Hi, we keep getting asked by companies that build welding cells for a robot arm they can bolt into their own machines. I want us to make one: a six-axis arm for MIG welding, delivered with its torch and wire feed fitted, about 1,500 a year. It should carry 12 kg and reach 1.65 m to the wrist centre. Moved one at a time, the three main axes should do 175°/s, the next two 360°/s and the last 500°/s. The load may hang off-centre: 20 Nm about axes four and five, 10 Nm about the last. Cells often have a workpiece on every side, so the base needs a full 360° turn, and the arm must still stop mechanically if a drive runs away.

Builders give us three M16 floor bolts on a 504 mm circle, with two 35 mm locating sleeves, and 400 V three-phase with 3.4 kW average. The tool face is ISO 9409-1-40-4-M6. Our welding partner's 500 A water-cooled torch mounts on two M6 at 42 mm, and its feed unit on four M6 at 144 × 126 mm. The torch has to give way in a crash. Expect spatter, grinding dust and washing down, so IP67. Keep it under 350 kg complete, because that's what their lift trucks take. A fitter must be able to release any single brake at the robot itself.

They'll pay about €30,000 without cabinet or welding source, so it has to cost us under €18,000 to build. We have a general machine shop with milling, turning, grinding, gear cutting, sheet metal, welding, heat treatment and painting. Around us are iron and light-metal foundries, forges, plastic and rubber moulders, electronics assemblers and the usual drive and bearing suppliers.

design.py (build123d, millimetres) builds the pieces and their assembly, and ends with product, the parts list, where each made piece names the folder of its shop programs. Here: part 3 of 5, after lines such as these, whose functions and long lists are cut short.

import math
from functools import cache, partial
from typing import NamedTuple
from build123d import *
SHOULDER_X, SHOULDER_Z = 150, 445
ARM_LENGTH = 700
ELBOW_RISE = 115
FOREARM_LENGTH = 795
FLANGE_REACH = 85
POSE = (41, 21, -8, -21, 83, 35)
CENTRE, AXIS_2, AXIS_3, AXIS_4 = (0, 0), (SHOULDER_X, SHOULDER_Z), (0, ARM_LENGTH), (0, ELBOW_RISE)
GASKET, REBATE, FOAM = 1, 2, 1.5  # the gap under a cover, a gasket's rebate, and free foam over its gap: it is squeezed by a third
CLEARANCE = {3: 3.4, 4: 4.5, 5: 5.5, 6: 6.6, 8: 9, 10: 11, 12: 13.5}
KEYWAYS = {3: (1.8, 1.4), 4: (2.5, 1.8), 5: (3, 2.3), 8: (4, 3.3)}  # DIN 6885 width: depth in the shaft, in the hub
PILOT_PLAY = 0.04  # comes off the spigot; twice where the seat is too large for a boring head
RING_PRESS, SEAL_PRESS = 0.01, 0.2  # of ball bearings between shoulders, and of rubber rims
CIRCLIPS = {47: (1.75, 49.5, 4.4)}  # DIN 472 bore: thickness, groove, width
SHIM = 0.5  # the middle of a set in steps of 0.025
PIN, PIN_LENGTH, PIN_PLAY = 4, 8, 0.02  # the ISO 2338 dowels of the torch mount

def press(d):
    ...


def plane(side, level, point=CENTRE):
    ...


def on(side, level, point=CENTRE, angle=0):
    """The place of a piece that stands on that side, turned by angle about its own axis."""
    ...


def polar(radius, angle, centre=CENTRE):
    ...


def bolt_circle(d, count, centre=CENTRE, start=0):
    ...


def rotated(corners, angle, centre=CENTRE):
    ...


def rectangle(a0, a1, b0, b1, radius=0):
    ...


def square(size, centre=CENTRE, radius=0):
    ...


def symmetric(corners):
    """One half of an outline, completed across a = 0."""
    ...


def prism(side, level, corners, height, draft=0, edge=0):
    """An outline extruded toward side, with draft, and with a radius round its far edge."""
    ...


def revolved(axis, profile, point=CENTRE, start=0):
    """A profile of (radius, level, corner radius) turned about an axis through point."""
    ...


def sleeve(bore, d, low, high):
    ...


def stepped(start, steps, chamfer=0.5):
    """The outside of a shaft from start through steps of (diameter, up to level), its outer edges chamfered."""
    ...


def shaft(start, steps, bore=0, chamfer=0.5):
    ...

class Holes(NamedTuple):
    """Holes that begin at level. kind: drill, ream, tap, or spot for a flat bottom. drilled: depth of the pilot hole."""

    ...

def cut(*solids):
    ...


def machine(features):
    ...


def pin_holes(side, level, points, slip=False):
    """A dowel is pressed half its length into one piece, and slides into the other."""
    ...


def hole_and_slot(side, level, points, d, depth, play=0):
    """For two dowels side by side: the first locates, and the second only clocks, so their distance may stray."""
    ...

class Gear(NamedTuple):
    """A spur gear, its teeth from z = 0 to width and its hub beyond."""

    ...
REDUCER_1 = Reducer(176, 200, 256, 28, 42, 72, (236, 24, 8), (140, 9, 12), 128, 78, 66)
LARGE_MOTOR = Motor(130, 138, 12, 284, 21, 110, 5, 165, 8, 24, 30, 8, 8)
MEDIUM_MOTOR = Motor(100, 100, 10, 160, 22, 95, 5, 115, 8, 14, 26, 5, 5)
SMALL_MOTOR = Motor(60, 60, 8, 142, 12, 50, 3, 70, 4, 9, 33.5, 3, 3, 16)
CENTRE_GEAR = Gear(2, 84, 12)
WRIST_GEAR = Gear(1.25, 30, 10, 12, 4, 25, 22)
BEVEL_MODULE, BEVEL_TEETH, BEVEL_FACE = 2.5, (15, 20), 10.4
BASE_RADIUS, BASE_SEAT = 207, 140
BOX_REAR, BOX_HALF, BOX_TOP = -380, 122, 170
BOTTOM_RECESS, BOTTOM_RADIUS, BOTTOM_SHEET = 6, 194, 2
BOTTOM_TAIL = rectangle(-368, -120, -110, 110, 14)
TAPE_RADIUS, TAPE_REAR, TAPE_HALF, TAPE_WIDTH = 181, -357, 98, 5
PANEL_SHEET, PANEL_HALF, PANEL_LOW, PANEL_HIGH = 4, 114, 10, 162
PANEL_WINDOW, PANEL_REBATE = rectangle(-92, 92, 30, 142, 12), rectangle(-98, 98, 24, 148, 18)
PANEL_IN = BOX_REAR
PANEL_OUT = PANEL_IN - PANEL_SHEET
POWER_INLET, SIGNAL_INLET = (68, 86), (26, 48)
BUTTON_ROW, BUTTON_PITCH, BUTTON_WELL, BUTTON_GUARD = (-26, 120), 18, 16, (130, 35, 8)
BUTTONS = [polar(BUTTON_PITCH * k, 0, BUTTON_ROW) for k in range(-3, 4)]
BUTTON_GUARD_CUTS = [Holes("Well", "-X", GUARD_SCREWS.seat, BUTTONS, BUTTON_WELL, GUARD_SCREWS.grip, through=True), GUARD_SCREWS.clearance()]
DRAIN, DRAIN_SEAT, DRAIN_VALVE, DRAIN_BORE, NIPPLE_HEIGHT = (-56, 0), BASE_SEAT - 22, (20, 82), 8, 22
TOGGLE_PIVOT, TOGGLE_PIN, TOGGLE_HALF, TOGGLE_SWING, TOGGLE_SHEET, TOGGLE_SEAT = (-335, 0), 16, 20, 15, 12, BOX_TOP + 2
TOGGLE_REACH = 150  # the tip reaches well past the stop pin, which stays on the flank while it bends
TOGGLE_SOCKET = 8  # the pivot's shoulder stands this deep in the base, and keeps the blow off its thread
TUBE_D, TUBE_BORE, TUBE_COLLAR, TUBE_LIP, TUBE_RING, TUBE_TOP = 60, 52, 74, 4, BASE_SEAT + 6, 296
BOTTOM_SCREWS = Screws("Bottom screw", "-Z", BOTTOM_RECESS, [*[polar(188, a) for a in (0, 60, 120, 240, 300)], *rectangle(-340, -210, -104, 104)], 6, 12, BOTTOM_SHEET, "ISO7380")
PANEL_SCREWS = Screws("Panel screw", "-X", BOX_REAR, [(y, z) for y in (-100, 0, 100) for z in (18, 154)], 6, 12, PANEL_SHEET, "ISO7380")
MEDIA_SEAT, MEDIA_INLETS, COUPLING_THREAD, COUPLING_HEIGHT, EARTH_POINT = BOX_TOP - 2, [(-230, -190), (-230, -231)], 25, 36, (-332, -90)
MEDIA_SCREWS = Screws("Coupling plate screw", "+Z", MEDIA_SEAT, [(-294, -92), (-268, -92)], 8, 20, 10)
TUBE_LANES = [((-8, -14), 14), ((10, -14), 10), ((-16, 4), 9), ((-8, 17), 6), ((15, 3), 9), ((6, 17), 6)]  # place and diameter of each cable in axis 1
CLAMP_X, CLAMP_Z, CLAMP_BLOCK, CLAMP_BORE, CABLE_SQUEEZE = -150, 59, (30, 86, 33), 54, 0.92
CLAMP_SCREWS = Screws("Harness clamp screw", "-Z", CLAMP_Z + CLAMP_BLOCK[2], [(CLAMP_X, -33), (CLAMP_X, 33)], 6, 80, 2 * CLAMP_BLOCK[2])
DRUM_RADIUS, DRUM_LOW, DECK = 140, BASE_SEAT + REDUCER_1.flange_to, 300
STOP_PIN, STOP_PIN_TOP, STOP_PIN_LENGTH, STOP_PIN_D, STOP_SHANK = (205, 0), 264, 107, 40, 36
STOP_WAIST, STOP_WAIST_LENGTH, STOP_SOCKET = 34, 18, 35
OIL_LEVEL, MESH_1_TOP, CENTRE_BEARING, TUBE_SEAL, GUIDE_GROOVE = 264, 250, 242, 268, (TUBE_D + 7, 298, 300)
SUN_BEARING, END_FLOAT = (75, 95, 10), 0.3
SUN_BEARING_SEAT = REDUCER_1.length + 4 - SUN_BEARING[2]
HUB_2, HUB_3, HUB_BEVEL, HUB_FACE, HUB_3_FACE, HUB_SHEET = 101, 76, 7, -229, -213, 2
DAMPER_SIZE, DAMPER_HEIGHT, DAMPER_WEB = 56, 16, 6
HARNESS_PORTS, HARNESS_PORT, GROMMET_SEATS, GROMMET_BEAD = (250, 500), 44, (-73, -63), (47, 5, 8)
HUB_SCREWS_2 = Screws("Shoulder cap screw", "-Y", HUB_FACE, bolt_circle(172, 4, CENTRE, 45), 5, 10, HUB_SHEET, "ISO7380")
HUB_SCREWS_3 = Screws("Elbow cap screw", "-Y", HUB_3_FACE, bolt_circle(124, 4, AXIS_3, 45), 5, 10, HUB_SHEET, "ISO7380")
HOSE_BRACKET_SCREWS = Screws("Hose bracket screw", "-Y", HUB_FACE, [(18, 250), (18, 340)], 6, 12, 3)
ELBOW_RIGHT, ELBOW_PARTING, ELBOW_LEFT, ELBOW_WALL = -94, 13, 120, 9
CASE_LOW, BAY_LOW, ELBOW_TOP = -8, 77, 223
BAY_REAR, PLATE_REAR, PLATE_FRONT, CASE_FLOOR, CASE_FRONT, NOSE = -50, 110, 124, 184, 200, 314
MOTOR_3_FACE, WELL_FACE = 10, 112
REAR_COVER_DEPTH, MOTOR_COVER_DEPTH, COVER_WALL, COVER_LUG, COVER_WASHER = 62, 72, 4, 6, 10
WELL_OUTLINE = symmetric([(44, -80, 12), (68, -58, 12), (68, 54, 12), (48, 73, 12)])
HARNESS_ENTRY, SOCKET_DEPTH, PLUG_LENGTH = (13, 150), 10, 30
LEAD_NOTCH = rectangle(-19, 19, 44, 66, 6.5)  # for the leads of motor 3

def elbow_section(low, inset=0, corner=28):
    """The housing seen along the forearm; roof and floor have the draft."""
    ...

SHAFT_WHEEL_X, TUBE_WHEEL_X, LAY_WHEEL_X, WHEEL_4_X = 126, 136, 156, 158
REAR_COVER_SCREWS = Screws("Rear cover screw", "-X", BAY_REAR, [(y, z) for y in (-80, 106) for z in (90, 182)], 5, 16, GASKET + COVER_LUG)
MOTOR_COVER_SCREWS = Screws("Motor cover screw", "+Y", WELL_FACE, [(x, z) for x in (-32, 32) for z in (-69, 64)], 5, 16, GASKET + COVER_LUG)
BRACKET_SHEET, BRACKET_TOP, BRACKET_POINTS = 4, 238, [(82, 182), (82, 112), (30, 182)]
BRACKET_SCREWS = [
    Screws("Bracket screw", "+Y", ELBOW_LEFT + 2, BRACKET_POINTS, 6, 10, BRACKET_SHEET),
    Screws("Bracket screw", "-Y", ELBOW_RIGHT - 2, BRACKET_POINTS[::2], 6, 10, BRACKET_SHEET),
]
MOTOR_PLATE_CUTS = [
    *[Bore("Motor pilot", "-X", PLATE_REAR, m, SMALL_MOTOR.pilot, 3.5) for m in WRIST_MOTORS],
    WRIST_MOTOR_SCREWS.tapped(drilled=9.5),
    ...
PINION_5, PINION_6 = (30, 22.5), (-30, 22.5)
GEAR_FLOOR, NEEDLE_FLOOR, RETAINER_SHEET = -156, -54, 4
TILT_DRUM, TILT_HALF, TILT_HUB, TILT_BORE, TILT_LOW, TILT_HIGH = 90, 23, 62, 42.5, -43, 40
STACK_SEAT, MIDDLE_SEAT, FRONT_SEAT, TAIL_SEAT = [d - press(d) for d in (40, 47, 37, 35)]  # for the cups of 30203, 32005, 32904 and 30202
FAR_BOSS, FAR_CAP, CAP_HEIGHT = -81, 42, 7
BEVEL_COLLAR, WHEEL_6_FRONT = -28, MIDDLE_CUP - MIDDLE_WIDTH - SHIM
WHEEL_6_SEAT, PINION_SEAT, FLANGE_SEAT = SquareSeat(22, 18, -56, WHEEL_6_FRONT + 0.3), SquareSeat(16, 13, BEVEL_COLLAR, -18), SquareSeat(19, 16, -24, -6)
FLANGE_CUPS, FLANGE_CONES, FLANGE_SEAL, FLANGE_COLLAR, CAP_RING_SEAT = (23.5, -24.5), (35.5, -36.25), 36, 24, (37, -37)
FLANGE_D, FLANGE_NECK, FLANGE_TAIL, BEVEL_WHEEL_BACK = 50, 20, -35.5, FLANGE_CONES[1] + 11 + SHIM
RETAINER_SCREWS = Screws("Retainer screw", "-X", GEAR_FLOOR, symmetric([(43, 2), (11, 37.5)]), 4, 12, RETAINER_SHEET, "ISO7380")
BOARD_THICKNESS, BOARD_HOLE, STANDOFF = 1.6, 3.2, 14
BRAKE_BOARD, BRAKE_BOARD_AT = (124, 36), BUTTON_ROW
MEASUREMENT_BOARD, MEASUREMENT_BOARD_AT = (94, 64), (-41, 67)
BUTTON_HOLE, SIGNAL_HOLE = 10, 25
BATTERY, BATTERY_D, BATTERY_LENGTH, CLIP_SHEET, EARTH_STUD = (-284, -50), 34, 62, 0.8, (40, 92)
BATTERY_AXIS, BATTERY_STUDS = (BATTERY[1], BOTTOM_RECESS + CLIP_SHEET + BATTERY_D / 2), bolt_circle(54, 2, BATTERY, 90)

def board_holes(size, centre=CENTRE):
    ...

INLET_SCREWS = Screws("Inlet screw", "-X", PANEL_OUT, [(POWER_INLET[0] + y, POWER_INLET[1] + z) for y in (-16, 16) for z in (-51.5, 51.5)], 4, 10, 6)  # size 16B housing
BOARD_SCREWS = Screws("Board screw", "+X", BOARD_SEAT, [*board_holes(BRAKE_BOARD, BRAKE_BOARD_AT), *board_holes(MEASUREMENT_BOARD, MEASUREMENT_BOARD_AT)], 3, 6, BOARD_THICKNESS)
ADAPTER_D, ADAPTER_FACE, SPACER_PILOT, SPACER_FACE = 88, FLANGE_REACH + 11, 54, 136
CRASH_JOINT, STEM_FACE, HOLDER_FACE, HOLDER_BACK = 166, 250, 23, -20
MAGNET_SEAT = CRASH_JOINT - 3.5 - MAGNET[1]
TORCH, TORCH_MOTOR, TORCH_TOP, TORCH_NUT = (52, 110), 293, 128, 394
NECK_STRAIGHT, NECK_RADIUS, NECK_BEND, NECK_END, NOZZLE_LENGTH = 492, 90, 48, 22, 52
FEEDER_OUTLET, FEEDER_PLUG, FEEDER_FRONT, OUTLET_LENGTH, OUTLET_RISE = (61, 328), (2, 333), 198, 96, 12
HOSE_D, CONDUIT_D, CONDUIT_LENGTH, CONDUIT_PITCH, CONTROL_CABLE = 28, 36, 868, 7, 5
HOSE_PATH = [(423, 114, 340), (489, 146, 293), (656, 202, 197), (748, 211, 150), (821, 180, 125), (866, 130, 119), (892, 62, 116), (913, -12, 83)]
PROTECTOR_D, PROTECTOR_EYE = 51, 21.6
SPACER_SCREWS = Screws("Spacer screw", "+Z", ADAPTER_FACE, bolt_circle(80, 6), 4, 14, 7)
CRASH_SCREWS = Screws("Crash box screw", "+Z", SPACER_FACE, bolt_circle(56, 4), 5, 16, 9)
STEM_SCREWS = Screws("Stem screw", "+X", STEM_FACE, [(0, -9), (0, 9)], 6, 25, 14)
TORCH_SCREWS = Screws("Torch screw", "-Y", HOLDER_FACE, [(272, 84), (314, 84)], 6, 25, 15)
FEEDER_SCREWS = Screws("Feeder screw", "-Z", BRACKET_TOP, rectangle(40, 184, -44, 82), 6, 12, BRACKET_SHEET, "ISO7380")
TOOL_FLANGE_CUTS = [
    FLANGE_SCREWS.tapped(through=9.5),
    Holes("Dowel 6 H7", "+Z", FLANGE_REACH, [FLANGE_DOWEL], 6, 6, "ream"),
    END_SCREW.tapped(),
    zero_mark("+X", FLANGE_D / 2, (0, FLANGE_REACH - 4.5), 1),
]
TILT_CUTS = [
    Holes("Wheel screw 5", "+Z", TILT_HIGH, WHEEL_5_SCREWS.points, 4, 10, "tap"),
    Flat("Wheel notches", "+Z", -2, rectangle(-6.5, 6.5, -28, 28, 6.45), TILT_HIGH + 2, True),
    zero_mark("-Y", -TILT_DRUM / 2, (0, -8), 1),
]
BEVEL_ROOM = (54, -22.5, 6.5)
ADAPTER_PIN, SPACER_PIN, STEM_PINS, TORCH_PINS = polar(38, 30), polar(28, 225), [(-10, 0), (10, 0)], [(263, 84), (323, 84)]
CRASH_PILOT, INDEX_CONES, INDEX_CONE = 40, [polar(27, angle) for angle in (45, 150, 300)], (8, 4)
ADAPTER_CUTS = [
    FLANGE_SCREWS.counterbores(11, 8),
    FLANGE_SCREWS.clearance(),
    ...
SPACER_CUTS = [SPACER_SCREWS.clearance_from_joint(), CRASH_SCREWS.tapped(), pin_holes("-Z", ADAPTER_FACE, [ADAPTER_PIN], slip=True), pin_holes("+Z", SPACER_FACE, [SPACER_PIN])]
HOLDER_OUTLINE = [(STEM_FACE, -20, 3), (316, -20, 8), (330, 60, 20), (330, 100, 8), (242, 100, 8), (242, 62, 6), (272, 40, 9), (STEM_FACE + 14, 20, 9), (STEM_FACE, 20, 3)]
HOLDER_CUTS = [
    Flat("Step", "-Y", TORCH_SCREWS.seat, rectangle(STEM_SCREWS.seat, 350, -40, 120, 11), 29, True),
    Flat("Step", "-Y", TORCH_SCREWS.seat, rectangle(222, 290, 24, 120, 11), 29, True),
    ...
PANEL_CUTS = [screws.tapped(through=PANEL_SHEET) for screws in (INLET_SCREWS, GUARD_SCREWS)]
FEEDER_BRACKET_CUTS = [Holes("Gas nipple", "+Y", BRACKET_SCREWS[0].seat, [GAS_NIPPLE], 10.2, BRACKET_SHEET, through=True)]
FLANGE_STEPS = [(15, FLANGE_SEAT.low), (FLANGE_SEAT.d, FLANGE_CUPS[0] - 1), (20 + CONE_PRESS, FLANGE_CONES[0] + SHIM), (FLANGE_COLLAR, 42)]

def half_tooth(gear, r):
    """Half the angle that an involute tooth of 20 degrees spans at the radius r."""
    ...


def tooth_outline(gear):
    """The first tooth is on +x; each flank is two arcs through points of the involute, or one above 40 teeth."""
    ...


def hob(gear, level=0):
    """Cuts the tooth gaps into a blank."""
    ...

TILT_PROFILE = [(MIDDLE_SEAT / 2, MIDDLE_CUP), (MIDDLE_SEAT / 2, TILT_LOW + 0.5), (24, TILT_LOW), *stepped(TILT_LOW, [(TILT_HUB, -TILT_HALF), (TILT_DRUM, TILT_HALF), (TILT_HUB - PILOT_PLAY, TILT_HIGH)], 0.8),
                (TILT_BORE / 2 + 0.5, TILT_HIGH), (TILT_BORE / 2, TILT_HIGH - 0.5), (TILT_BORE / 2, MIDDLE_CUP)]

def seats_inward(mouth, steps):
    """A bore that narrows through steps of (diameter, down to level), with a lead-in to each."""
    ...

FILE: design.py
# Across the drum: mouth, seal and bearing from the front; mouth, cap ring and bearing from the rear
CROSS_BORES = (seats_inward(TILT_DRUM / 2, [(39, 40.5), (38, FLANGE_SEAL), (FRONT_SEAT, FLANGE_CUPS[0]), (33, 0)]),
               seats_inward(-TILT_DRUM / 2, [(38, -40.5), CAP_RING_SEAT, (TAIL_SEAT, FLANGE_CUPS[1]), (30, 0)]))


def make_tilt_housing():
    with BuildPart() as housing:
        add(revolved("Z", TILT_PROFILE))
        cut(revolved("X", [(0, TILT_DRUM / 2), *CROSS_BORES[0], *CROSS_BORES[1][::-1], (0, -TILT_DRUM / 2)]))
        cut(revolved("X", sleeve(0, *BEVEL_ROOM)))
        machine(TILT_CUTS)
    return housing.part


# It narrows the rear bore to a cap that passes the wrist's slot
CAP_RING_END = CAP_RING_SEAT[1] - 1 - CAP_HEIGHT
CAP_RING_PROFILE = [(11, CAP_RING_END + CAP_HEIGHT), (12, CAP_RING_END + CAP_HEIGHT), (12, CAP_RING_END + 0.5), (12.5, CAP_RING_END),
                    *stepped(CAP_RING_END, [(29, -40.5), (CAP_RING_SEAT[0] + 0.06, CAP_RING_SEAT[1])], 0.3), (11, CAP_RING_SEAT[1])]


def make_cap_ring():
    with BuildPart() as ring:
        add(revolved("Z", CAP_RING_PROFILE))
    return ring.part


# ISO 9409-1-40-4-M6: rim 50 h8, recess 25 H7
FLANGE_WAIST = [(FLANGE_COLLAR / 2, FLANGE_STEPS[-1][1]), (FLANGE_NECK / 2, 48), (FLANGE_NECK / 2, 69, 3), (16, 76)]
TOOL_FLANGE_PROFILE = [(0, FLANGE_TAIL), *stepped(FLANGE_TAIL, FLANGE_STEPS)[:-2], *FLANGE_WAIST,
                       *stepped(76, [(FLANGE_D, FLANGE_REACH)]), (13, FLANGE_REACH), (12.5, FLANGE_REACH - 0.5), (12.5, FLANGE_REACH - 6), (0, FLANGE_REACH - 6)]


def make_tool_flange():
    with BuildPart() as flange:
        add(revolved("Z", TOOL_FLANGE_PROFILE))
        machine([FLANGE_SEAT, *TOOL_FLANGE_CUTS])
    return flange.part


CABLE_TUBE_PROFILE = [(TUBE_BORE / 2, BASE_SEAT - TUBE_LIP + 1.5), (TUBE_BORE / 2 + 1.5, BASE_SEAT - TUBE_LIP), *stepped(BASE_SEAT - TUBE_LIP, [(TUBE_COLLAR - 0.4, BASE_SEAT - 0.1), (REDUCER_1.bore - 0.1, TUBE_RING + 6), (TUBE_D, TUBE_TOP)], 1),
                      (TUBE_BORE / 2 + 1.5, TUBE_TOP), (TUBE_BORE / 2, TUBE_TOP - 1.5)]


def make_cable_tube():
    with BuildPart() as tube:
        add(revolved("Z", CABLE_TUBE_PROFILE))
        cut(revolved("Z", o_ring_groove(REDUCER_1.bore, 2, TUBE_RING)))
    return tube.part


STOP_PIN_WAIST = [(STOP_PIN_D / 2 - 1, 0), (STOP_WAIST / 2, 0, 1.5), (STOP_WAIST / 2, STOP_WAIST_LENGTH - 4, 6), ((STOP_SHANK - PILOT_PLAY) / 2, STOP_WAIST_LENGTH)]
STOP_PIN_BLANK = shaft(-STOP_PIN_LENGTH, [(STOP_PIN_D, 0), (STOP_SHANK - PILOT_PLAY, STOP_WAIST_LENGTH + STOP_SOCKET)], chamfer=1)
STOP_PIN_PROFILE = [*STOP_PIN_BLANK[:4], *STOP_PIN_WAIST, *STOP_PIN_BLANK[-3:]]
STOP_PIN_CUTS = [Holes("Buffer", "-Z", -STOP_PIN_LENGTH, [CENTRE], 8, 16, "tap")]


def make_stop_pin():
    with BuildPart() as pin:
        add(revolved("Z", STOP_PIN_PROFILE))
        machine(STOP_PIN_CUTS)
    return pin.part


ADAPTER_PROFILE = shaft(FLANGE_REACH - 5, [(25 - PILOT_PLAY, FLANGE_REACH), (ADAPTER_D, ADAPTER_FACE), (SPACER_PILOT - PILOT_PLAY, ADAPTER_FACE + 2)], chamfer=0.7)


def make_tool_adapter():
    with BuildPart() as adapter:
        add(revolved("Z", ADAPTER_PROFILE))
        machine(ADAPTER_CUTS)
    return adapter.part

SPACER_STEPS = [(ADAPTER_D, SPACER_SCREWS.seat), (64, SPACER_FACE - 8), (72, SPACER_FACE)]
SPACER_PROFILE = [(CRASH_PILOT / 2, ADAPTER_FACE + 3), (SPACER_PILOT / 2, ADAPTER_FACE + 3), (SPACER_PILOT / 2, ADAPTER_FACE + 0.5), (SPACER_PILOT / 2 + 0.5, ADAPTER_FACE),
                  *stepped(ADAPTER_FACE, SPACER_STEPS), (CRASH_PILOT / 2 + 0.5, SPACER_FACE), (CRASH_PILOT / 2, SPACER_FACE - 0.5)]


def make_tool_spacer():
    with BuildPart() as spacer:
        add(revolved("Z", SPACER_PROFILE))
        machine(SPACER_CUTS)
    return spacer.part


def make_torch_holder():
    with BuildPart() as holder:
        add(prism("-Y", HOLDER_FACE, HOLDER_OUTLINE, HOLDER_FACE - HOLDER_BACK))
        machine(HOLDER_CUTS)
    return holder.part


def make_motor_plate():
    with BuildPart() as plate:
        add(prism("+X", PLATE_REAR, elbow_section(CASE_LOW), PLATE_FRONT - PLATE_REAR))
        machine(MOTOR_PLATE_CUTS)
    return plate.part


def make_damper():
    with BuildPart() as damper:
        add(prism("+Z", 0, square(DAMPER_SIZE, CENTRE, 7), DAMPER_HEIGHT, 5, 3))
        cut(revolved("Z", [(0, 0), (3.2, 0), (3.3, DAMPER_WEB), (6.5, DAMPER_WEB), (7, DAMPER_HEIGHT), (0, DAMPER_HEIGHT)]))
    return damper.part


# ---------------------------------------------------------------- sheet, gaskets and boards
def pierce(side, level, points, d, depth):
    machine([Holes("", side, level, points, d, depth, through=True)])


def make_bottom_plate():
    with BuildPart() as plate:
        add(revolved("Z", sleeve(0, 2 * BOTTOM_RADIUS, BOTTOM_SCREWS.seat, BOTTOM_RECESS)))
        add(prism("-Z", BOTTOM_RECESS, BOTTOM_TAIL, BOTTOM_SHEET))
        machine([BOTTOM_SCREWS.clearance()])
        pierce("+Z", BOTTOM_RECESS, BATTERY_STUDS, 4, BOTTOM_SHEET)
    return plate.part


def make_coupling_plate():
    with BuildPart() as plate:
        add(prism("+Z", MEDIA_SEAT, [(-310, -76, 8), (-252, -76, 8), (-206, -180, 20), (-206, -255, 20), (-252, -255, 20), (-310, -120, 20)], MEDIA_SCREWS.grip))
        pierce("+Z", MEDIA_SCREWS.seat, MEDIA_INLETS, COUPLING_THREAD + 0.6, MEDIA_SCREWS.grip)
        machine([MEDIA_SCREWS.clearance()])
    return plate.part


PANEL_OUTLINE = rectangle(-PANEL_HALF, PANEL_HALF, PANEL_LOW, PANEL_HIGH, 8)


def make_connector_plate():
    with BuildPart() as plate:
        add(prism("-X", PANEL_IN, PANEL_OUTLINE, PANEL_SHEET))
        cut(prism("-X", PANEL_IN, rotated(rectangle(-17.5, 17.5, -41, 41, 3), 0, POWER_INLET), PANEL_SHEET))
        pierce("-X", PANEL_OUT, [SIGNAL_INLET], SIGNAL_HOLE + 0.4, PANEL_SHEET)
        pierce("-X", PANEL_OUT, BUTTONS, BUTTON_HOLE, PANEL_SHEET)
        pierce("-X", PANEL_OUT, BOARD_SCREWS.points, 4.2, PANEL_SHEET)
        pierce("-X", PANEL_OUT, [EARTH_STUD], 5, PANEL_SHEET)
        pierce("-X", PANEL_OUT, [DRAIN_VALVE], 10.4, PANEL_SHEET)
        machine([PANEL_SCREWS.clearance(), *PANEL_CUTS])
    return plate.part


def make_button_guard():
    length, height, thickness = BUTTON_GUARD
    with BuildPart() as guard:
        add(prism("-X", PANEL_OUT, rotated(rectangle(-length / 2, length / 2, -height / 2, height / 2), 0, BUTTON_ROW), thickness))
        machine(BUTTON_GUARD_CUTS)
    return guard.part


def gasket(side, level, outside, inside, gap, points=()):
    """Closed-cell foam. At each of points it grips a washer, on which the cover stops."""
    with BuildPart() as sheet:
        add(prism(side, level, outside, FOAM * gap))
        cut(prism(side, level, inside, FOAM * gap))
        for point in points:
            add(Solid.make_cylinder(8.5, FOAM * gap, plane(side, level, point)))
            cut(Solid.make_cylinder(COVER_WASHER / 2, FOAM * gap, plane(side, level, point)))
    return sheet.part


def make_panel_gasket():
    return gasket("-X", BOX_REAR + REBATE, PANEL_REBATE, PANEL_WINDOW, REBATE)


def make_rear_gasket():
    return gasket("-X", BAY_REAR, elbow_section(BAY_LOW, corner=10), elbow_section(BAY_LOW, ELBOW_WALL, 10), GASKET, REAR_COVER_SCREWS.points)


def make_motor_cover_gasket():
    with BuildPart() as sheet:
        add(gasket("+Y", WELL_FACE, WELL_OUTLINE, square(114, CENTRE, 16), GASKET, MOTOR_COVER_SCREWS.points))
        cut(prism("+Y", WELL_FACE, LEAD_NOTCH, FOAM * GASKET))
    return sheet.part


def make_stop_toggle():
    flank = [(-19, TOGGLE_HALF - 1, 18), (72, TOGGLE_HALF, 2), (TOGGLE_REACH, 8, 7)]
    with BuildPart() as toggle:
        add(prism("+Z", TOGGLE_SEAT, rotated([*flank, *[(x, -y, r) for x, y, r in flank[::-1]]], 0, TOGGLE_PIVOT), TOGGLE_SHEET))
        pierce("-Z", TOGGLE_SEAT, [TOGGLE_PIVOT], TOGGLE_PIN + 0.4, TOGGLE_SHEET)
    return toggle.part


def hub_cap(radius, point, screws):
    with BuildPart() as cap:
        add(revolved("Y", sleeve(0, 2 * (radius - HUB_BEVEL) - 1, screws.seat, screws.level), point))
        machine([screws.clearance()])
    return cap.part


def make_shoulder_cap():
    return hub_cap(HUB_2, CENTRE, HUB_SCREWS_2)


def make_elbow_cap():
    return hub_cap(HUB_3, AXIS_3, HUB_SCREWS_3)


def make_bearing_retainer():
    with BuildPart() as retainer:
        add(prism("-X", GEAR_FLOOR, symmetric([(35, -20, 6), (51, 0.5, 19), (51, 44, 21)]), RETAINER_SHEET))
        pierce("+X", GEAR_FLOOR, [PINION_5, PINION_6], 28, RETAINER_SHEET)
        pierce("+X", GEAR_FLOOR, [CENTRE], WRIST_GEAR.hub + 3, RETAINER_SHEET)
        machine([RETAINER_SCREWS.clearance()])
    return retainer.part


BRACKET_REAR, BRACKET_FRONT = -107, 193
# The edges of the two flanges, from the rear of the bend to its front
BRACKET_FLANGES = [[(BRACKET_REAR, 204, 5), (-20, 204, 10), (70, 98, 10), (172, 98, 10), (BRACKET_FRONT, 204, 10)],
                   [(BRACKET_REAR, 204, 5), (0, 204, 10), (16, 168, 8), (104, 168, 8), (120, 204, 10), (BRACKET_FRONT, 204, 5)]]


def make_feeder_bracket():
    (left, right), t = [s.level for s in BRACKET_SCREWS], BRACKET_SHEET
    low = BRACKET_TOP - 2 * t
    with BuildPart() as bracket:
        add(prism("+X", BRACKET_REAR, [(left, low), (left + t, low), (left + t, BRACKET_TOP, 2 * t), (right - t, BRACKET_TOP, 2 * t), (right - t, low), (right, low), (right, BRACKET_TOP - t, t), (left, BRACKET_TOP - t, t)], BRACKET_FRONT - BRACKET_REAR))
        for screws, edge in zip(BRACKET_SCREWS, BRACKET_FLANGES):
            add(prism(screws.side, screws.level, [(BRACKET_REAR, low), *edge, (BRACKET_FRONT, low)], t))
        machine([*[s.clearance() for s in (*BRACKET_SCREWS, FEEDER_SCREWS)], *FEEDER_BRACKET_CUTS])
    return bracket.part


GUARD_LOW, GUARD_HIGH, GUARD_REAR, GUARD_FRONT, GUARD_OUT = 222, 360, 6, 56, -278


def make_hose_bracket():
    t = HOSE_BRACKET_SCREWS.grip
    with BuildPart() as bracket:
        add(prism("+Z", GUARD_LOW, [(GUARD_REAR, HUB_FACE), (GUARD_FRONT, HUB_FACE, 2 * t), (GUARD_FRONT, GUARD_OUT), (GUARD_FRONT - t, GUARD_OUT), (GUARD_FRONT - t, HUB_FACE - t, t), (GUARD_REAR, HUB_FACE - t)], GUARD_HIGH - GUARD_LOW))
        machine([HOSE_BRACKET_SCREWS.clearance()])
    return bracket.part


def circuit_board(size):
    with BuildPart() as board:
        with BuildSketch():
            Rectangle(*size)
            with Locations(*board_holes(size)):
                Circle(BOARD_HOLE / 2, mode=Mode.SUBTRACT)
        extrude(amount=BOARD_THICKNESS)
    return board.part


def make_brake_release_board():
    return circuit_board(BRAKE_BOARD)


def make_measurement_board():
    return circuit_board(MEASUREMENT_BOARD)


# ---------------------------------------------------------------- standard parts
def turned(profile):
    with BuildPart() as piece:
        add(revolved("Z", profile))
    return piece.part


def hexagon(across_flats):
    return bolt_circle(across_flats / math.cos(math.radians(30)), 6)


def socket_head(profile, top, across_flats, depth):
    with BuildPart() as screw:
        add(revolved("Z", profile))
        cut(prism("-Z", top, hexagon(across_flats), depth))
    return screw.part


SCREW_HEADS = {  # diameter, height, socket
    "ISO4762": {3: (5.5, 3, 2.5), 4: (7, 4, 3), 5: (8.5, 5, 4), 6: (10, 6, 5), 8: (13, 8, 6), 10: (16, 10, 8), 12: (18, 12, 10)},
    "ISO7380": {3: (5.7, 1.65, 2), 4: (7.6, 2.2, 2.5), 5: (9.5, 2.75, 3), 6: (10.5, 3.3, 4)},
}


@cache
def make_screw(standard, size, length):
    d, height, socket = SCREW_HEADS[standard][size]
    crown = [(d / 2, 0.9 * height), (d / 2 - 0.1 * height, height)] if standard == "ISO4762" else [(d / 2, 0.15 * height), (0.45 * d, 0.45 * height), (0.62 * socket, height)]
    return socket_head([(0, -length), (size / 2 - 0.5, -length), (size / 2, 0.5 - length), (size / 2, 0), (d / 2, 0), *crown, (0, height)], height, socket, 0.55 * height)


def make_oil_plug():
    return socket_head(shaft(-8, [(10, 0), (14, 3)]), 3, 5, 5)


def make_toggle_screw():
    shoulder = TOGGLE_SOCKET + TOGGLE_SHEET + 0.25
    return socket_head(shaft(-18, [(12, 0), (TOGGLE_PIN - PIN_PLAY, shoulder), (24, shoulder + 11)], chamfer=0.3), shoulder + 11, 8, 6.5)


def make_set_screw():
    return socket_head(shaft(-10, [(8, 0)], chamfer=1.2), 0, 4, 4)


def parallel_key(length):
    with BuildPart() as key:
        add(prism("+X", 0, rectangle(-2, 2, -length / 2, length / 2, 2), 4))
    return key.part


def shim(bore, outside):
    return turned(sleeve(bore + 0.1, outside - 0.1, 0, SHIM))


def washer(bore, outside, thickness):
    return turned(sleeve(bore, outside, 0, thickness))


def sealing_cap(d):
    r = (d + SEAL_PRESS) / 2
    return turned([(0, 0), (r, 0, 0.5), (r, CAP_HEIGHT, 0.5), (d / 2 - 1.5, CAP_HEIGHT), (d / 2 - 1.5, 1.5), (0, 1.5)])


def locknut(thread, outside, face, width, slot):
    """DIN 981; the small face, on top, bears on the inner ring."""
    with BuildPart() as nut:
        add(revolved("Z", [(thread / 2, 0), (outside / 2, 0), (outside / 2, 0.75 * width), (face / 2, width), (thread / 2, width)]))
        with PolarLocations(outside / 2, 4):
            Box(slot, slot, 2 * width, mode=Mode.SUBTRACT)
    return nut.part


def circlip(bore):
    thickness, groove, width = CIRCLIPS[bore]
    with BuildPart() as clip:
        add(revolved("Z", sleeve(groove - 2 * width, groove, 0, thickness)))
        cut(prism("+Z", 0, rectangle(0, groove, -bore / 8, bore / 8), thickness))
    return clip.part


def o_ring_bore(seat, cord):
    return math.floor(2 * (seat - 1.6 * cord) + 0.25) / 2


def o_ring(seat, cord):
    """It lies in a spigot's groove and is squeezed by a fifth."""
    with BuildPart() as ring:
        Torus((o_ring_bore(seat, cord) + cord) / 2, cord / 2)
    return ring.part


def o_ring_groove(seat, cord, level):
    return sleeve(seat - 1.6 * cord, seat + 1, level - 0.7 * cord, level + 0.7 * cord)


def shaft_seal(d, outside, width):
    section = [(0.93, 0), (1, 0.1), (1, 0.9), (0.93, 1), (0.72, 1), (0.72, 0.28), (0.3, 0.28), (0.36, 0.85), (0.23, 0.95), (0, 0.75), (0, 0.65), (0.2, 0.28), (0.2, 0)]
    return turned([(d / 2 + a * (outside + SEAL_PRESS - d) / 2, b * width) for a, b in section])


def ball_bearing(bore, outside, width, rows=1, slides=False):
    """Outer ring, which is pressed into its seat or slides in, and inner ring with its balls."""
    track, ball = (bore + outside) / 4, 0.145 * (outside - bore)
    levels, bore, outside = [width * (k + 0.5) / rows for k in range(rows)], bore - RING_PRESS, outside - RING_PRESS * slides
    with BuildPart() as outer:
        add(revolved("Z", shaft(0, [(outside, width)], 2 * track + 1.2 * ball, 0.3)))
        with Locations(*[(0, 0, level) for level in levels]):
            Torus(track, ball + 0.02, mode=Mode.SUBTRACT)
    with BuildPart() as inner:
        add(revolved("Z", [(bore / 2, 0.3), (bore / 2 + 0.3, 0), (track - 0.6 * ball, 0), (track - 0.6 * ball, width), (bore / 2 + 0.3, width), (bore / 2, width - 0.3)]))
        with Locations(*[(0, 0, level) for level in levels]), PolarLocations(track, min(int(2 * track / ball), 24), 7):
            Sphere(ball)
    return outer.part, inner.part


def taper_bearing(bore, outside, width, cone, cup):
    """Outer ring, its back on z = 0, and inner ring with its rollers, its back at z = width."""
    r, rim = (bore - RING_PRESS) / 2, outside / 2
    small, large = r + 0.64 * (rim - r), r + 0.88 * (rim - r)
    start = small + (large - small) * (width - cone) / cup
    outer = turned([(small, 0), (rim - 1, 0), (rim, 1), (rim, cup), (large, cup)])
    inner = turned([(r, width - cone), (start - 0.03, width - cone), (large - 0.03, cup), (r + 0.5 * (rim - r), width - 1.5), (r + 0.5 * (rim - r), width), (r + 1, width), (r, width - 1)])
    return outer, inner


def needle_bearing(bore, outside, width):
    return turned(shaft(0, [(outside, width)], bore + 0.04, 0.4))


def buffer(d, height, stud, length):
    return turned([(0, -length), (stud / 2, -length), (stud / 2, 0), (d / 2, 0), (d / 2, height, 3), (0, height)])


def make_p_clip():
    """z = 0 is the seat, the screw stands on the origin, the hose runs along y."""
    with BuildPart() as clip:
        add(prism("+Z", 0, rectangle(-18, 7.5, -7.5, 7.5, 3), 2))
        add(revolved("Y", sleeve(22, 27.6, -7.5, 7.5), (-19.5, 13.8)))
        pierce("+Z", 2, [CENTRE], 6.4, 2)
    return clip.part


def hose_fitting(thread, length, across_flats, d, height):
    with BuildPart() as fitting:
        add(revolved("Z", shaft(-length, [(thread, 0), (d, height)], thread / 2)))
        add(prism("+Z", 0, hexagon(across_flats), 8))
        pierce("+Z", height, [CENTRE], thread / 2, height)
    return fitting.part


HARNESS_LANES = ((-7.5, 14), (9, 10))  # power and signal trunks: place across a grommet, diameter


def make_grommet():
    bead, near, far = GROMMET_BEAD
    with BuildPart() as grommet:
        add(revolved("Z", shaft(-far, [(bead - 0.6, -near), (HARNESS_PORT + 0.4, 0), (52, 4)], chamfer=0.9)))
        for offset, d in HARNESS_LANES:
            pierce("+Z", 4, [(offset, 0)], CABLE_SQUEEZE * d, far + 4)
    return grommet.part


def make_cable_guide():
    with BuildPart() as guide:
        add(revolved("Z", shaft(GUIDE_GROOVE[1], [(GUIDE_GROOVE[0] - 0.6, GUIDE_GROOVE[2]), (TUBE_D + 4.4, DECK + 5), (TUBE_D + 8, DECK + 8)], chamfer=0.7)))
        for point, d in TUBE_LANES:
            pierce("+Z", DECK + 8, [point], CABLE_SQUEEZE * d, 10)
    return guide.part


def lane_in_base(lane):
    """How far a cable lies to the left of the bundle's middle, and above it."""
    return [-offset for offset in rotated([TUBE_LANES[lane][0]], POSE[0])[0]]


def make_clamp_insert():
    with BuildPart() as insert:
        add(revolved("X", sleeve(0, CLAMP_BORE + 1, -CLAMP_BLOCK[0] / 2, CLAMP_BLOCK[0] / 2)))
        for lane, (_, d) in enumerate(TUBE_LANES):
            pierce("+X", CLAMP_BLOCK[0] / 2, [lane_in_base(lane)], CABLE_SQUEEZE * d, CLAMP_BLOCK[0])
    return insert.part


def make_clamp_half():
    width, length, height = CLAMP_BLOCK
    with BuildPart() as half:
        add(prism("+Z", 0, rectangle(-width / 2, width / 2, -length / 2, length / 2, 8), height))
        pierce("+X", width / 2, [CENTRE], CLAMP_BORE, width)
        pierce("+Z", height, [(0, y) for _, y in CLAMP_SCREWS.points], CLEARANCE[6], height)
    return half.part


def make_drain_valve():
    """Outside is its quick coupling; inside, past the nut, its hose barb."""
    with BuildPart() as valve:
        add(hose_fitting(10, 12, 14, 12, 24))
        add(revolved("Z", shaft(-26, [(7, -11)], 5)))
    return valve.part


def trunk_connector(thread):
    """A keyed socket in the rear cover, with the trunk's plug on it. The plug passes the cable tube and the arm's ports."""
    return turned(shaft(-SOCKET_DEPTH, [(thread, 0), (thread + 7, 4), (thread + 2, 16), (thread - 4, PLUG_LENGTH)]))


def make_power_inlet():
    with BuildPart() as inlet:
        add(prism("+Z", -14, rectangle(-17, 17, -40.5, 40.5, 3), 14))
        add(prism("+Z", 0, rectangle(-22, 22, -58, 58, 4), INLET_SCREWS.grip))
        add(prism("+Z", 0, rectangle(-21.5, 21.5, -46.5, 46.5, 5), 28))
        add(prism("+Z", 28, rectangle(-22.5, 22.5, -47, 47, 6), 34, 4, 5))
        for hand in (1, -1):  # locking levers
            add(prism("+Z", 14, rectangle(20 * hand, 26 * hand, -36, 36, 2), 22))
        pierce("+Z", INLET_SCREWS.grip, [(y - POWER_INLET[0], z - POWER_INLET[1]) for y, z in INLET_SCREWS.points], 4.5, INLET_SCREWS.grip)
    return inlet.part


def hexagon_nut(thread, across_flats, height):
    with BuildPart() as nut:
        add(prism("+Z", 0, hexagon(across_flats), height))
        pierce("+Z", height, [CENTRE], thread, height)
    return nut.part


def make_earth_lug():
    with BuildPart() as lug:
        add(prism("+Z", 0, rectangle(-5, 5, -12, 5, 4.9), 0.8))
        add(revolved("Y", sleeve(0, 5, -20, -10), (0, 2.6)))
        pierce("+Z", 0.8, [CENTRE], 5.3, 0.8)
    return lug.part


def make_battery_clip():
    """Two spring jaws reach over the middle of the cell."""
    (x, y), z = BATTERY, BATTERY_AXIS[1]
    with BuildPart() as clip:
        add(revolved("X", sleeve(0, BATTERY_D + 1.2, x - 12, x + 12), BATTERY_AXIS))
        add(prism("+Z", BOTTOM_RECESS, rectangle(x - 12, x + 12, y - 33, y + 33, 3), CLIP_SHEET))
        cut(revolved("X", sleeve(0, BATTERY_D - 0.02, x - 12, x + 12), BATTERY_AXIS), prism("+Z", z + 6, square(50, BATTERY), 20))
        pierce("-Z", BOTTOM_RECESS, BATTERY_STUDS, CLEARANCE[4], CLIP_SHEET)
    return clip.part


def make_battery_nut():
    with BuildPart() as nut:
        add(hexagon_nut(4, 7, 3.2))
        add(revolved("Z", shaft(2.7, [(6.6, 5)], 4)))
    return nut.part


def make_bottom_tape():
    with BuildPart() as tape:
        for inset, mode in ((0, Mode.ADD), (TAPE_WIDTH, Mode.SUBTRACT)):
            add(Solid.make_cylinder(TAPE_RADIUS - inset, FOAM * REBATE, plane("-Z", BOTTOM_RECESS + REBATE)), mode=mode)
            add(prism("-Z", BOTTOM_RECESS + REBATE, rectangle(TAPE_REAR + inset, -120, inset - TAPE_HALF, TAPE_HALF - inset, 19 - inset), FOAM * REBATE), mode=mode)
    return tape.part


# ---------------------------------------------------------------- reducers and motors
RING_PINS = 40


def reducer_case(r):
    with BuildPart() as case:
        add(revolved("Z", shaft(5, [(r.spigot, r.flange_from), (r.flange, r.flange_to), (r.spigot - 2 * PILOT_PLAY, r.length)], r.carrier + 0.06, 1)))
        with Locations((0, 0, 0.54 * r.length)), PolarLocations(r.carrier / 2, RING_PINS):
            Cylinder(r.carrier / 60, 0.33 * r.length)
        cut(revolved("Z", o_ring_groove(r.spigot, 2, r.flange_to + 6)))
        pierce("+Z", r.flange_to, bolt_circle(*r.case_holes[:2]), CLEARANCE[r.case_holes[2]], r.flange_to - r.flange_from)
    return case.part


def carrier_cuts(r):
    return [Holes("", "-Z", 0, bolt_circle(*r.carrier_holes[:2]), r.carrier_holes[2], 1.75 * r.carrier_holes[2], "tap", True)]


def reducer_carrier(r):
    """Output flange, two lobed discs, hold flange, and three cranks with their spur gears."""
    d, crest = r.carrier - PILOT_PLAY, r.carrier / 2 - r.carrier / 60
    planet = Gear(1.5, int((r.crank_circle - r.sun - 0.6) / 1.5) - 2, 8)
    with BuildPart() as carrier:
        add(revolved("Z", shaft(0, [(d, 0.36 * r.length)], r.bore)))
        add(revolved("Z", shaft(0.72 * r.length, [(d, r.length + 4)], r.sun + 0.1)))
        for level, phase in ((0.38, 0), (0.55, 180)):
            lobes = [(*polar(crest - k % 2 * r.carrier / 40, phase + k * 180 / (RING_PINS - 1)), r.carrier / 40) for k in range(2 * RING_PINS - 2)]
            add(prism("+Z", level * r.length, lobes, 0.15 * r.length).cut(revolved("Z", sleeve(0, r.sun + 4, 0, r.length))))
        for point in bolt_circle(r.crank_circle, 3, CENTRE, 20):
            add(revolved("Z", sleeve(0, r.carrier / 8, 0.35 * r.length, r.length + 15), point))
            add(Solid.extrude(tooth_outline(planet), (0, 0, planet.width)).moved(on("+Z", r.length + 6, point)))
        machine(carrier_cuts(r))
        if r.bore:
            pierce("-Z", 0, [DRAIN], DRAIN_BORE, r.length + 4)
            cut(revolved("Z", shaft(SUN_BEARING_SEAT - 1, [(SUN_BEARING[1] - 5, SUN_BEARING_SEAT), (SUN_BEARING[1] - RING_PRESS, r.length + 4)], chamfer=0)))
    return carrier.part


def make_centre_gear():
    top, shoulder = MESH_1_TOP - BASE_SEAT, CENTRE_BEARING - END_FLOAT - BASE_SEAT
    journal = SUN_BEARING[0], SUN_BEARING_SEAT + SUN_BEARING[2]  # js5: a push fit in the 6815
    with BuildPart() as gear:
        add(revolved("Z", shaft(SUN_BEARING_SEAT, [journal, (REDUCER_1.sun, top - 17), (140, top - CENTRE_GEAR.width), (CENTRE_GEAR.tip, top), (80, shoulder + 10)], REDUCER_1.bore, 0.3)))
        cut(revolved("Z", [(40, shoulder), (43, shoulder), (43, shoulder - 1), (64, shoulder - 1), (64, top), (40, top)]))
        hob(CENTRE_GEAR, top - CENTRE_GEAR.width)
    return gear.part


def input_gear(r, motor, face):
    """The sun of a reducer's first stage; face is the motor's flange."""
    end = face - motor.pilot_height - 2
    with BuildPart() as gear:
        add(revolved("Z", shaft(r.length - 6, [(r.sun, r.length + 17), (motor.shaft + 14, end)])))
        cut(revolved("Z", sleeve(0, motor.shaft - press(motor.shaft), face - motor.shaft_length, end)))
        pierce("+Z", end, [CENTRE], CLEARANCE[motor.end_thread], end)
        cut(prism("-Z", end, rectangle(0, motor.shaft / 2 + KEYWAYS[motor.key][1], -motor.key / 2, motor.key / 2), motor.shaft_length - motor.pilot_height - 2))
    return gear.part


def motor_sockets(m):
    """The keyed sockets for power with brake, and for the resolver: side, level, point, diameter, height."""
    if m is SMALL_MOTOR:
        return [("-Z", -m.length, (x, 0), 15, 8) for x in (-11, 11)]
    if m is MEDIUM_MOTOR:
        return [("+Z", 36 - m.length, (m.side / 2 + 8.5, y), 15, 6) for y in (-9, 9)]  # under the motor cover, in reach
    return [("+X", m.side / 2, (y, 42 - m.length), 26, 14) for y in (-20, 20)]


def motor_case(m):
    with BuildPart() as case:
        add(prism("-Z", 0, square(m.side, CENTRE, m.side / 12), m.length - m.lug))
        for corner in square(m.side):
            cut(revolved("Z", sleeve(0, 2 * m.flute, -m.length, 0), corner))
        add(prism("-Z", 0, square(m.flange, CENTRE, m.side / 16), m.lug))
        add(revolved("Z", shaft(-1, [(m.pilot - PILOT_PLAY, m.pilot_height)])))
        edge, flat = m.side / 2, m.side / 2 - 1.3 * m.flute
        add(prism("-Z", m.lug - m.length, symmetric([(flat, -edge, 4), (edge, -flat, 4), (edge, flat, 4), (flat, edge, 4)]), m.lug, 0, 2))
        for level in (0.62 * m.length, m.length - m.lug - 1):  # seams of the brake housing and the lid
            cut(prism("-Z", -level, square(m.side + 2), 1).cut(prism("-Z", -level, square(m.side - 2), 1)))
        if m is LARGE_MOTOR:
            head = socket_head(shaft(-1, [(8.5, 4)]), 4, 4, 2.5)
            add([head.moved(on("-Z", -m.length, point)) for point in square(0.68 * m.side)])  # the lid's screws stand proud
            machine([Holes("Side screws", "-X", -edge, [(y, 32 - m.length) for y in (-30, 30)], 7, 2, "spot"), Holes("Lid vent", "-X", -edge, [(0, m.lug / 2 - m.length)], 4, 2, "spot")])
        else:
            machine([Holes("Lid screws", "-Z", -m.length, square(0.56 * m.side), m.side / 14, 2, "spot")])
        if m is MEDIUM_MOTOR:
            add(prism("-Z", 36 - m.length, rectangle(edge - 1, edge + 16.5, -17.5, 17.5, 2), 16))
        for side, level, point, d, height in motor_sockets(m):
            add(revolved("Z", shaft(-1, [(d, height)])).moved(on(side, level, point)))
        for low, high in ((0.6, 0.08), (0.92, 0.65)):
            cut(revolved("Z", sleeve(0, 0.88 * m.side, -low * m.length, -high * m.length)))
        cut(revolved("Z", sleeve(0, m.shaft + 3.06, -0.7 * m.length, m.pilot_height)))
        cut(revolved("Z", o_ring_groove(m.pilot, m.cord, m.pilot_height / 2)))
        pierce("+Z", 0, bolt_circle(m.circle, 4, CENTRE, 45), CLEARANCE[m.screw], m.lug)
    return case.part


def motor_stator(m):
    bore, d = 0.25 * m.side, 0.44 * m.side
    return turned([(r, -share * m.length) for r, share in [(bore, 0.15), (bore + 2, 0.1), (d - 3, 0.1), (d, 0.15), (d, 0.53), (d - 3, 0.58), (bore + 2, 0.58), (bore, 0.53)]])


def motor_brake(m):
    with BuildPart() as brake:
        add(revolved("Z", sleeve(m.shaft + 8, 0.88 * m.side, -0.8 * m.length, -0.65 * m.length)))
        cut(revolved("Z", sleeve(0, 0.72 * m.side, -0.7 * m.length - 0.2, -0.68 * m.length + 0.2)))
    return brake.part


def motor_resolver(m):
    return turned(sleeve(0.3 * m.side + 1, 0.6 * m.side, -0.92 * m.length, -0.83 * m.length))


def rotor_cuts(m):
    """The DIN 332 thread in the shaft's end."""
    return [Holes("", "+Z", m.shaft_length, [CENTRE], m.end_thread, max(2.4 * m.end_thread, 9), "tap")]


def motor_rotor(m, pinion=None):
    """Shaft with magnets, brake disc and resolver rotor; it ends in a key, or in a pinion cut on it."""
    journal = m.shaft + 3
    shares = [(0.3 * m.side, 0.84), (journal, 0.7), (0.7 * m.side, 0.68), (journal, 0.53), (0.5 * m.side - 1.2, 0.15)]
    steps = [*[(d, -share * m.length) for d, share in shares], (journal, m.shoulder or m.pilot_height + 2)]
    with BuildPart() as rotor:
        if pinion:
            end = LAY_WHEEL_X + 1 - PLATE_REAR
            add(revolved("Z", shaft(-0.91 * m.length, [*steps, (m.shaft + 1, end - pinion.width), (pinion.tip, end)], chamfer=0.3)))
            hob(pinion, end - pinion.width)
        else:
            add(revolved("Z", shaft(-0.91 * m.length, [*steps, (m.shaft, m.shaft_length)])))
            add(prism("+X", 0, rectangle(-m.key / 2, m.key / 2, m.shaft_length - 17, m.shaft_length - 1, m.key / 2), m.shaft / 2 + KEYWAYS[m.key][1] - 0.3))
            machine(rotor_cuts(m))
    return rotor.part


# ---------------------------------------------------------------- welding equipment
def index_cones(height):
    """Hardened, of 60 degrees. With the magnet's 550 N they carry 26 N m before the head rides up and trips the switch."""
    r = INDEX_CONE[0] / 2
    return [revolved("Z", [(0, CRASH_JOINT), (r, CRASH_JOINT), (r - height * math.tan(math.radians(30)), CRASH_JOINT + height), (0, CRASH_JOINT + height)], point) for point in INDEX_CONES]


def make_crash_box():
    with BuildPart() as box:
        add(revolved("Z", [(0, SPACER_FACE), (39, SPACER_FACE, 1), (39, 154, 6), (34, CRASH_JOINT), (20, CRASH_JOINT), (20, MAGNET_SEAT), (0, MAGNET_SEAT)]))
        add(revolved("Z", shaft(SPACER_FACE - 3, [(CRASH_PILOT - PILOT_PLAY, SPACER_FACE + 1)])))
        add(index_cones(INDEX_CONE[1]))
        add(revolved("Y", shaft(30, [(14, 50), (8, 60)]), (0, SPACER_FACE + 8)).rotate(Axis.Z, 20))
        for angle in range(0, 360, 90):
            cut(prism("+X", 30, [(-9, CRASH_SCREWS.seat), (9, CRASH_SCREWS.seat), (2, CRASH_JOINT), (-2, CRASH_JOINT)], 10).rotate(Axis.Z, angle))
        machine([CRASH_SCREWS.counterbores(10, 22), CRASH_SCREWS.clearance(), pin_holes("-Z", SPACER_FACE, [SPACER_PIN], slip=True)])
    return box.part


CRASH_HEAD_CUTS = [STEM_SCREWS.tapped(), *hole_and_slot("+X", STEM_FACE, STEM_PINS, PIN, PIN_LENGTH / 2 + 0.5, PIN_PLAY)]


def make_crash_head():
    with BuildPart() as head:
        add(revolved("X", [(0, CRASH_JOINT - 3.5), (19.9, CRASH_JOINT - 3.5), (19.9, CRASH_JOINT), (33, CRASH_JOINT), (33, 178), (36, 181), (37.5, 193), (35, 194), (37.5, 196), (38.5, 219, 30), (23, 236, 18), (14, 236), (15, STEM_FACE), (0, STEM_FACE)]))
        cut(*[seat.moved(on("+X", 0)) for seat in index_cones(INDEX_CONE[1] + 1)])
        machine(CRASH_HEAD_CUTS)
    return head.part


TORCH_CUTS = [TORCH_SCREWS.tapped(), pin_holes("-Y", HOLDER_FACE, TORCH_PINS, slip=True)]
TORCH_COLLARS, TORCH_COLLAR, TORCH_SOCKET = (226, 340), 12, (52, 65)

def make_torch_body():
    y, z = TORCH
    ribs = [(r, level - drop) for level in range(44, -20, -5) for r, drop in ((24, 0), (28, 0), (28, 3), (24, 3))]
    with BuildPart() as body:
        add(revolved("X", shaft(TORCH_TOP, [(46, 190), (43, 198), (52, TORCH_COLLARS[0]), (40, TORCH_COLLARS[1] + TORCH_COLLAR), (52, 366), (56, TORCH_NUT)], chamfer=1.5), TORCH))
        add(prism("+Y", y - 24, [(199, z - 8), (199, 53, 2), (217, 53, 2), (225, 64, 3), (330, 62, 10), (358, 69, 4), (360, z - 8)], 48, 0, 1.5))
        add(prism("+Y", HOLDER_FACE, rectangle(258, 328, 70, 98, 5), 8))
        add(prism("+Y", y + 22, [(228, z - 9), (234, 66, 3), (326, 64, 3), (334, z - 9)], 4))  # the lid over the drive rolls
        add(revolved("Y", shaft(y, [(24, y + 34)], chamfer=2), (252, z)))  # pressure knob
        add(prism("+Y", y, rectangle(268, 326, z - 9, z + 9, 7), 28, 0, 2))
        for x in (248, 314):
            add(prism("+Y", y + 24, rectangle(x - 6, x + 6, z - 24, z - 10, 2), 6))
        add(prism("+Z", z, rectangle(130, 182, y - 14, y + 18, 9), 26, 0, 3))  # jog buttons
        add(revolved("Z", [(0, 66), (22, 66), (22, 44), *ribs, (24, -21), (0, -21)], (TORCH_MOTOR, y)))
        machine([*TORCH_CUTS, Holes("Shell screws", "+Y", y + 23, [(x, z + 4) for x in (135, 168)], 5, 3, "spot")])
    return body.part


def torch_shell(low, high):
    """A piece of the sleeve round the torch's wire path, in front of the drive box."""
    with BuildPart() as shell:
        add(revolved("X", sleeve(40, 52, low, high), TORCH))
        for band in range(low + 25, high - 10, 31):
            add(revolved("X", sleeve(40, 53.5, band, band + 2), TORCH))
        add(prism("+X", low, rectangle(0, 100, TORCH[1] - 8, 150), high - low), mode=Mode.INTERSECT)
        if high - low > TORCH_COLLAR:
            cut(prism("+X", low, rectangle(TORCH[0], 100, 0, TORCH[1] + 12.5), high - low))
    return shell.part


def make_torch_motor_cap():
    ribs = [(r, level - drop) for level, top in ((-21, 28), (-26, 28), (-31, 26.5), (-36, 24)) for r, drop in ((top, 0), (top, 3), (20, 3), (20, 5))]
    return turned([(0, -21), *ribs, (17, -45, 2), (0, -45)])


def make_torch_plug():
    return turned(shaft(138, [(11, 164), (18, 182), (16, 186), (19, 199)], chamfer=1))


def neck_end():
    """Where the neck's bend ends; z points along the wire."""
    return Pos(NECK_STRAIGHT, TORCH[0], TORCH[1] - NECK_RADIUS) * Rot(0, NECK_BEND, 0) * on("+X", 0, (0, NECK_RADIUS))


def make_torch_neck():
    with BuildPart() as neck:
        add(revolved("X", [(0, TORCH_NUT), (20, TORCH_NUT), (20, 418, 2), (15, 421), (10, 438), (9, 440), (9, NECK_STRAIGHT), (0, NECK_STRAIGHT)], TORCH))
        with BuildSketch(plane("+X", NECK_STRAIGHT, TORCH)):
            Circle(9)
        revolve(axis=Axis((NECK_STRAIGHT, 0, TORCH[1] - NECK_RADIUS), (0, 1, 0)), revolution_arc=NECK_BEND)
        add(revolved("Z", sleeve(0, 18, 0, NECK_END + 10)).moved(neck_end()))
    return neck.part


def make_gas_nozzle():
    """With the contact tip inside."""
    return turned([(9, 0), (12, 0), (12, NOZZLE_LENGTH - 16, 20), (8.5, NOZZLE_LENGTH), (7, NOZZLE_LENGTH), (10, NOZZLE_LENGTH - 17), (10, 16), (4, 16), (3, NOZZLE_LENGTH - 1), (0, NOZZLE_LENGTH - 1), (0, 10), (9, 10)])


FEEDER_CUTS = [FEEDER_SCREWS.tapped()]
FEEDER_REAR, FEEDER_LOW, FEEDER_HIGH, FEEDER_RIGHT, FEEDER_LEFT = 22, BRACKET_TOP + 7, 361, -60, 96
FEEDER_INLETS = [(-30, 280), (30, 280)]


def feeder_outlet():
    return Pos(FEEDER_FRONT, *FEEDER_OUTLET) * Rot(0, 90 - OUTLET_RISE, 0)


def make_wire_feeder():
    with BuildPart() as feeder:
        add(prism("+X", FEEDER_REAR, rectangle(FEEDER_RIGHT, FEEDER_LEFT, FEEDER_LOW, FEEDER_HIGH, 3), FEEDER_FRONT + 4 - FEEDER_REAR))
        cut(prism("+X", FEEDER_FRONT, rectangle(FEEDER_RIGHT + 5, FEEDER_LEFT - 5, FEEDER_LOW + 5, FEEDER_HIGH - 5, 2), 4))
        for point in FEEDER_SCREWS.points:
            add(revolved("Z", sleeve(0, 20, BRACKET_TOP, FEEDER_LOW), point))
        add(revolved("Z", shaft(-8, [(54, 24), (48, OUTLET_LENGTH + 6)], chamfer=2)).moved(feeder_outlet()))
        cut(revolved("Z", sleeve(0, CONDUIT_D - 0.2, OUTLET_LENGTH, OUTLET_LENGTH + 6)).moved(feeder_outlet()))
        add(revolved("X", shaft(FEEDER_FRONT - 1, [(24, FEEDER_FRONT + 34), (15, FEEDER_FRONT + 66)], chamfer=1), FEEDER_PLUG))
        add(revolved("X", sleeve(22, 30, FEEDER_FRONT, FEEDER_FRONT + 3), (66, 270)))
        add([revolved("X", shaft(FEEDER_FRONT - 1, [(8, FEEDER_FRONT + 3)], chamfer=1), point) for point in ((-43, 348), (-43, 329), (25, 322))])  # screw heads
        for point in FEEDER_INLETS:
            add(revolved("X", sleeve(0, 28, FEEDER_REAR - 20, FEEDER_REAR), point))
        machine(FEEDER_CUTS)
    return feeder.part


def make_feeder_lid():
    with BuildPart() as lid:
        add(prism("+Y", FEEDER_LEFT, rectangle(FEEDER_REAR, FEEDER_FRONT, FEEDER_LOW + 4, FEEDER_HIGH - 4, 3), 3))
        add(prism("+X", FEEDER_REAR, rectangle(FEEDER_LEFT, FEEDER_LEFT + 16, FEEDER_LOW + 8, FEEDER_HIGH - 8, 1), 5))
        add(revolved("Y", shaft(FEEDER_LEFT, [(20, FEEDER_LEFT + 9)], chamfer=1), (120, 275)))
    return lid.part


def make_feeder_window():
    with BuildPart() as window:
        add(prism("+X", FEEDER_FRONT, rectangle(FEEDER_RIGHT + 9, 28, FEEDER_LOW + 13, 308, 2), 2))
    return window.part


def link_frames():
    base = Rot(0, 0, -90 - POSE[0])
    frame = base * Rot(0, 0, POSE[0])
    arm = frame * Pos(SHOULDER_X, 0, SHOULDER_Z) * Rot(0, POSE[1], 0)
    elbow = arm * Pos(0, 0, ARM_LENGTH) * Rot(0, POSE[2], 0)
    forearm = elbow * Pos(0, 0, ELBOW_RISE) * Rot(POSE[3], 0, 0)
    wrist = forearm * Pos(FOREARM_LENGTH, 0, 0)
    tilt = wrist * Rot(0, POSE[4], 0)
    return base, frame, arm, elbow, forearm, wrist, tilt, tilt * Rot(POSE[5], 0, 0)


BASE, FRAME, ARM, ELBOW, FOREARM, WRIST, TILT, TOOL = link_frames()


def point_in(frame, point):
    return (frame * Pos(*point)).position


def way_in(frame, direction):
    return (point_in(frame, direction) - frame.position).normalized()


@cache
def hose_line():
    """The middle of the hose pack, in the elbow housing's frame."""
    torch = ELBOW.inverse() * TOOL
    ends = point_in(feeder_outlet(), (0, 0, OUTLET_LENGTH)), point_in(torch, (TORCH_TOP, *TORCH))
    return Edge.make_spline([ends[0], *[Vector(p) for p in HOSE_PATH], ends[1]], [1.25 * way_in(feeder_outlet(), (0, 0, 1)), way_in(torch, (1, 0, 0))], scale=False)


def hose_station(length):
    """A place on the hose pack: z runs toward the torch, x away from the forearm."""
    line = hose_line()
    here, ahead = line @ (length / line.length), line % (length / line.length)
    return Plane(here, x_dir=ahead.cross(Vector(0, 1, -0.8)), z_dir=ahead)


def make_hose_conduit():
    ribs = [(start + share * CONDUIT_PITCH, d) for start in range(0, CONDUIT_LENGTH, CONDUIT_PITCH) for share, d in ((0, CONDUIT_D - 4.5), (0.3, CONDUIT_D), (0.7, CONDUIT_D))]
    with BuildPart() as conduit:
        add(Solid.make_loft([Wire.make_circle(d / 2, hose_station(at)) for at, d in (*ribs, (CONDUIT_LENGTH, CONDUIT_D - 4.5))], ruled=True))
        cut(Solid.make_loft([Wire.make_circle(HOSE_D / 2 + 1, hose_station(at)) for at in range(0, CONDUIT_LENGTH + 1, 2 * CONDUIT_PITCH)], ruled=True))
    return conduit.part


def make_hose_protector():
    with BuildPart() as ring:
        add(revolved("Z", [(CONDUIT_D / 2, -6), (PROTECTOR_D / 2, -6, 3), (PROTECTOR_D / 2, 6, 3), (CONDUIT_D / 2, 6)]))
        pierce("+Z", 6, [(PROTECTOR_EYE, 0)], CONTROL_CABLE + 0.6, 12)
    return ring.part


# ---------------------------------------------------------------- the wrist's bought gears
def bevel_gear(teeth, mate, seat, hub, front, back):
    """The apex of its pitch cone is the origin; its hub runs from front to back."""
    m, angle = BEVEL_MODULE, math.degrees(math.atan2(teeth, mate))
    cone, spur = m * math.hypot(teeth, mate) / 2, Gear(m, teeth / math.cos(math.radians(angle)), BEVEL_FACE)
    toe, pitch = 1 - BEVEL_FACE / cone, m * spur.teeth / 2
    tip, root = rotated([(cone, -m), (cone, 1.5 * m)], 90 - angle)
    flank = [polar(r, 180 / spur.teeth - half_tooth(spur, r), (-pitch, 0)) for r in (pitch + m * share for share in (-1.25, -0.8, -0.4, 0.4, 1.2))]

    def gap(share):
        left, right = [[Vector(a, hand * b, cone) * share for a, b in flank] for hand in (1, -1)]
        return Wire([*[Edge.make_three_point_arc(*side[k:k + 3]) for side in (left, right) for k in (0, 2)], *[Edge.make_line(left[k], right[k]) for k in (0, -1)]])

    groove = Solid.make_loft([gap(toe - 0.02), gap(1.02)], ruled=True).rotate(Axis.Y, angle)
    with BuildPart() as gear:
        add(revolved("Z", [(0, toe * root[1]), (toe * root[0], toe * root[1]), (toe * tip[0], toe * tip[1]), tip, root, (0, root[1])]))
        cut(*[groove.rotate(Axis.Z, 360 * (k + 0.5) / teeth) for k in range(teeth)])
        add(revolved("Z", sleeve(0, hub, front, back)))
        cut(seat.hole(0, back))
    return gear.part


def make_bevel_pinion():
    return bevel_gear(*BEVEL_TEETH, PINION_SEAT, 24, 24, -BEVEL_COLLAR - SHIM)


def make_bevel_wheel():
    return bevel_gear(*BEVEL_TEETH[::-1], FLANGE_SEAT, 26, -FLANGE_SEAT.high, -BEVEL_WHEEL_BACK)
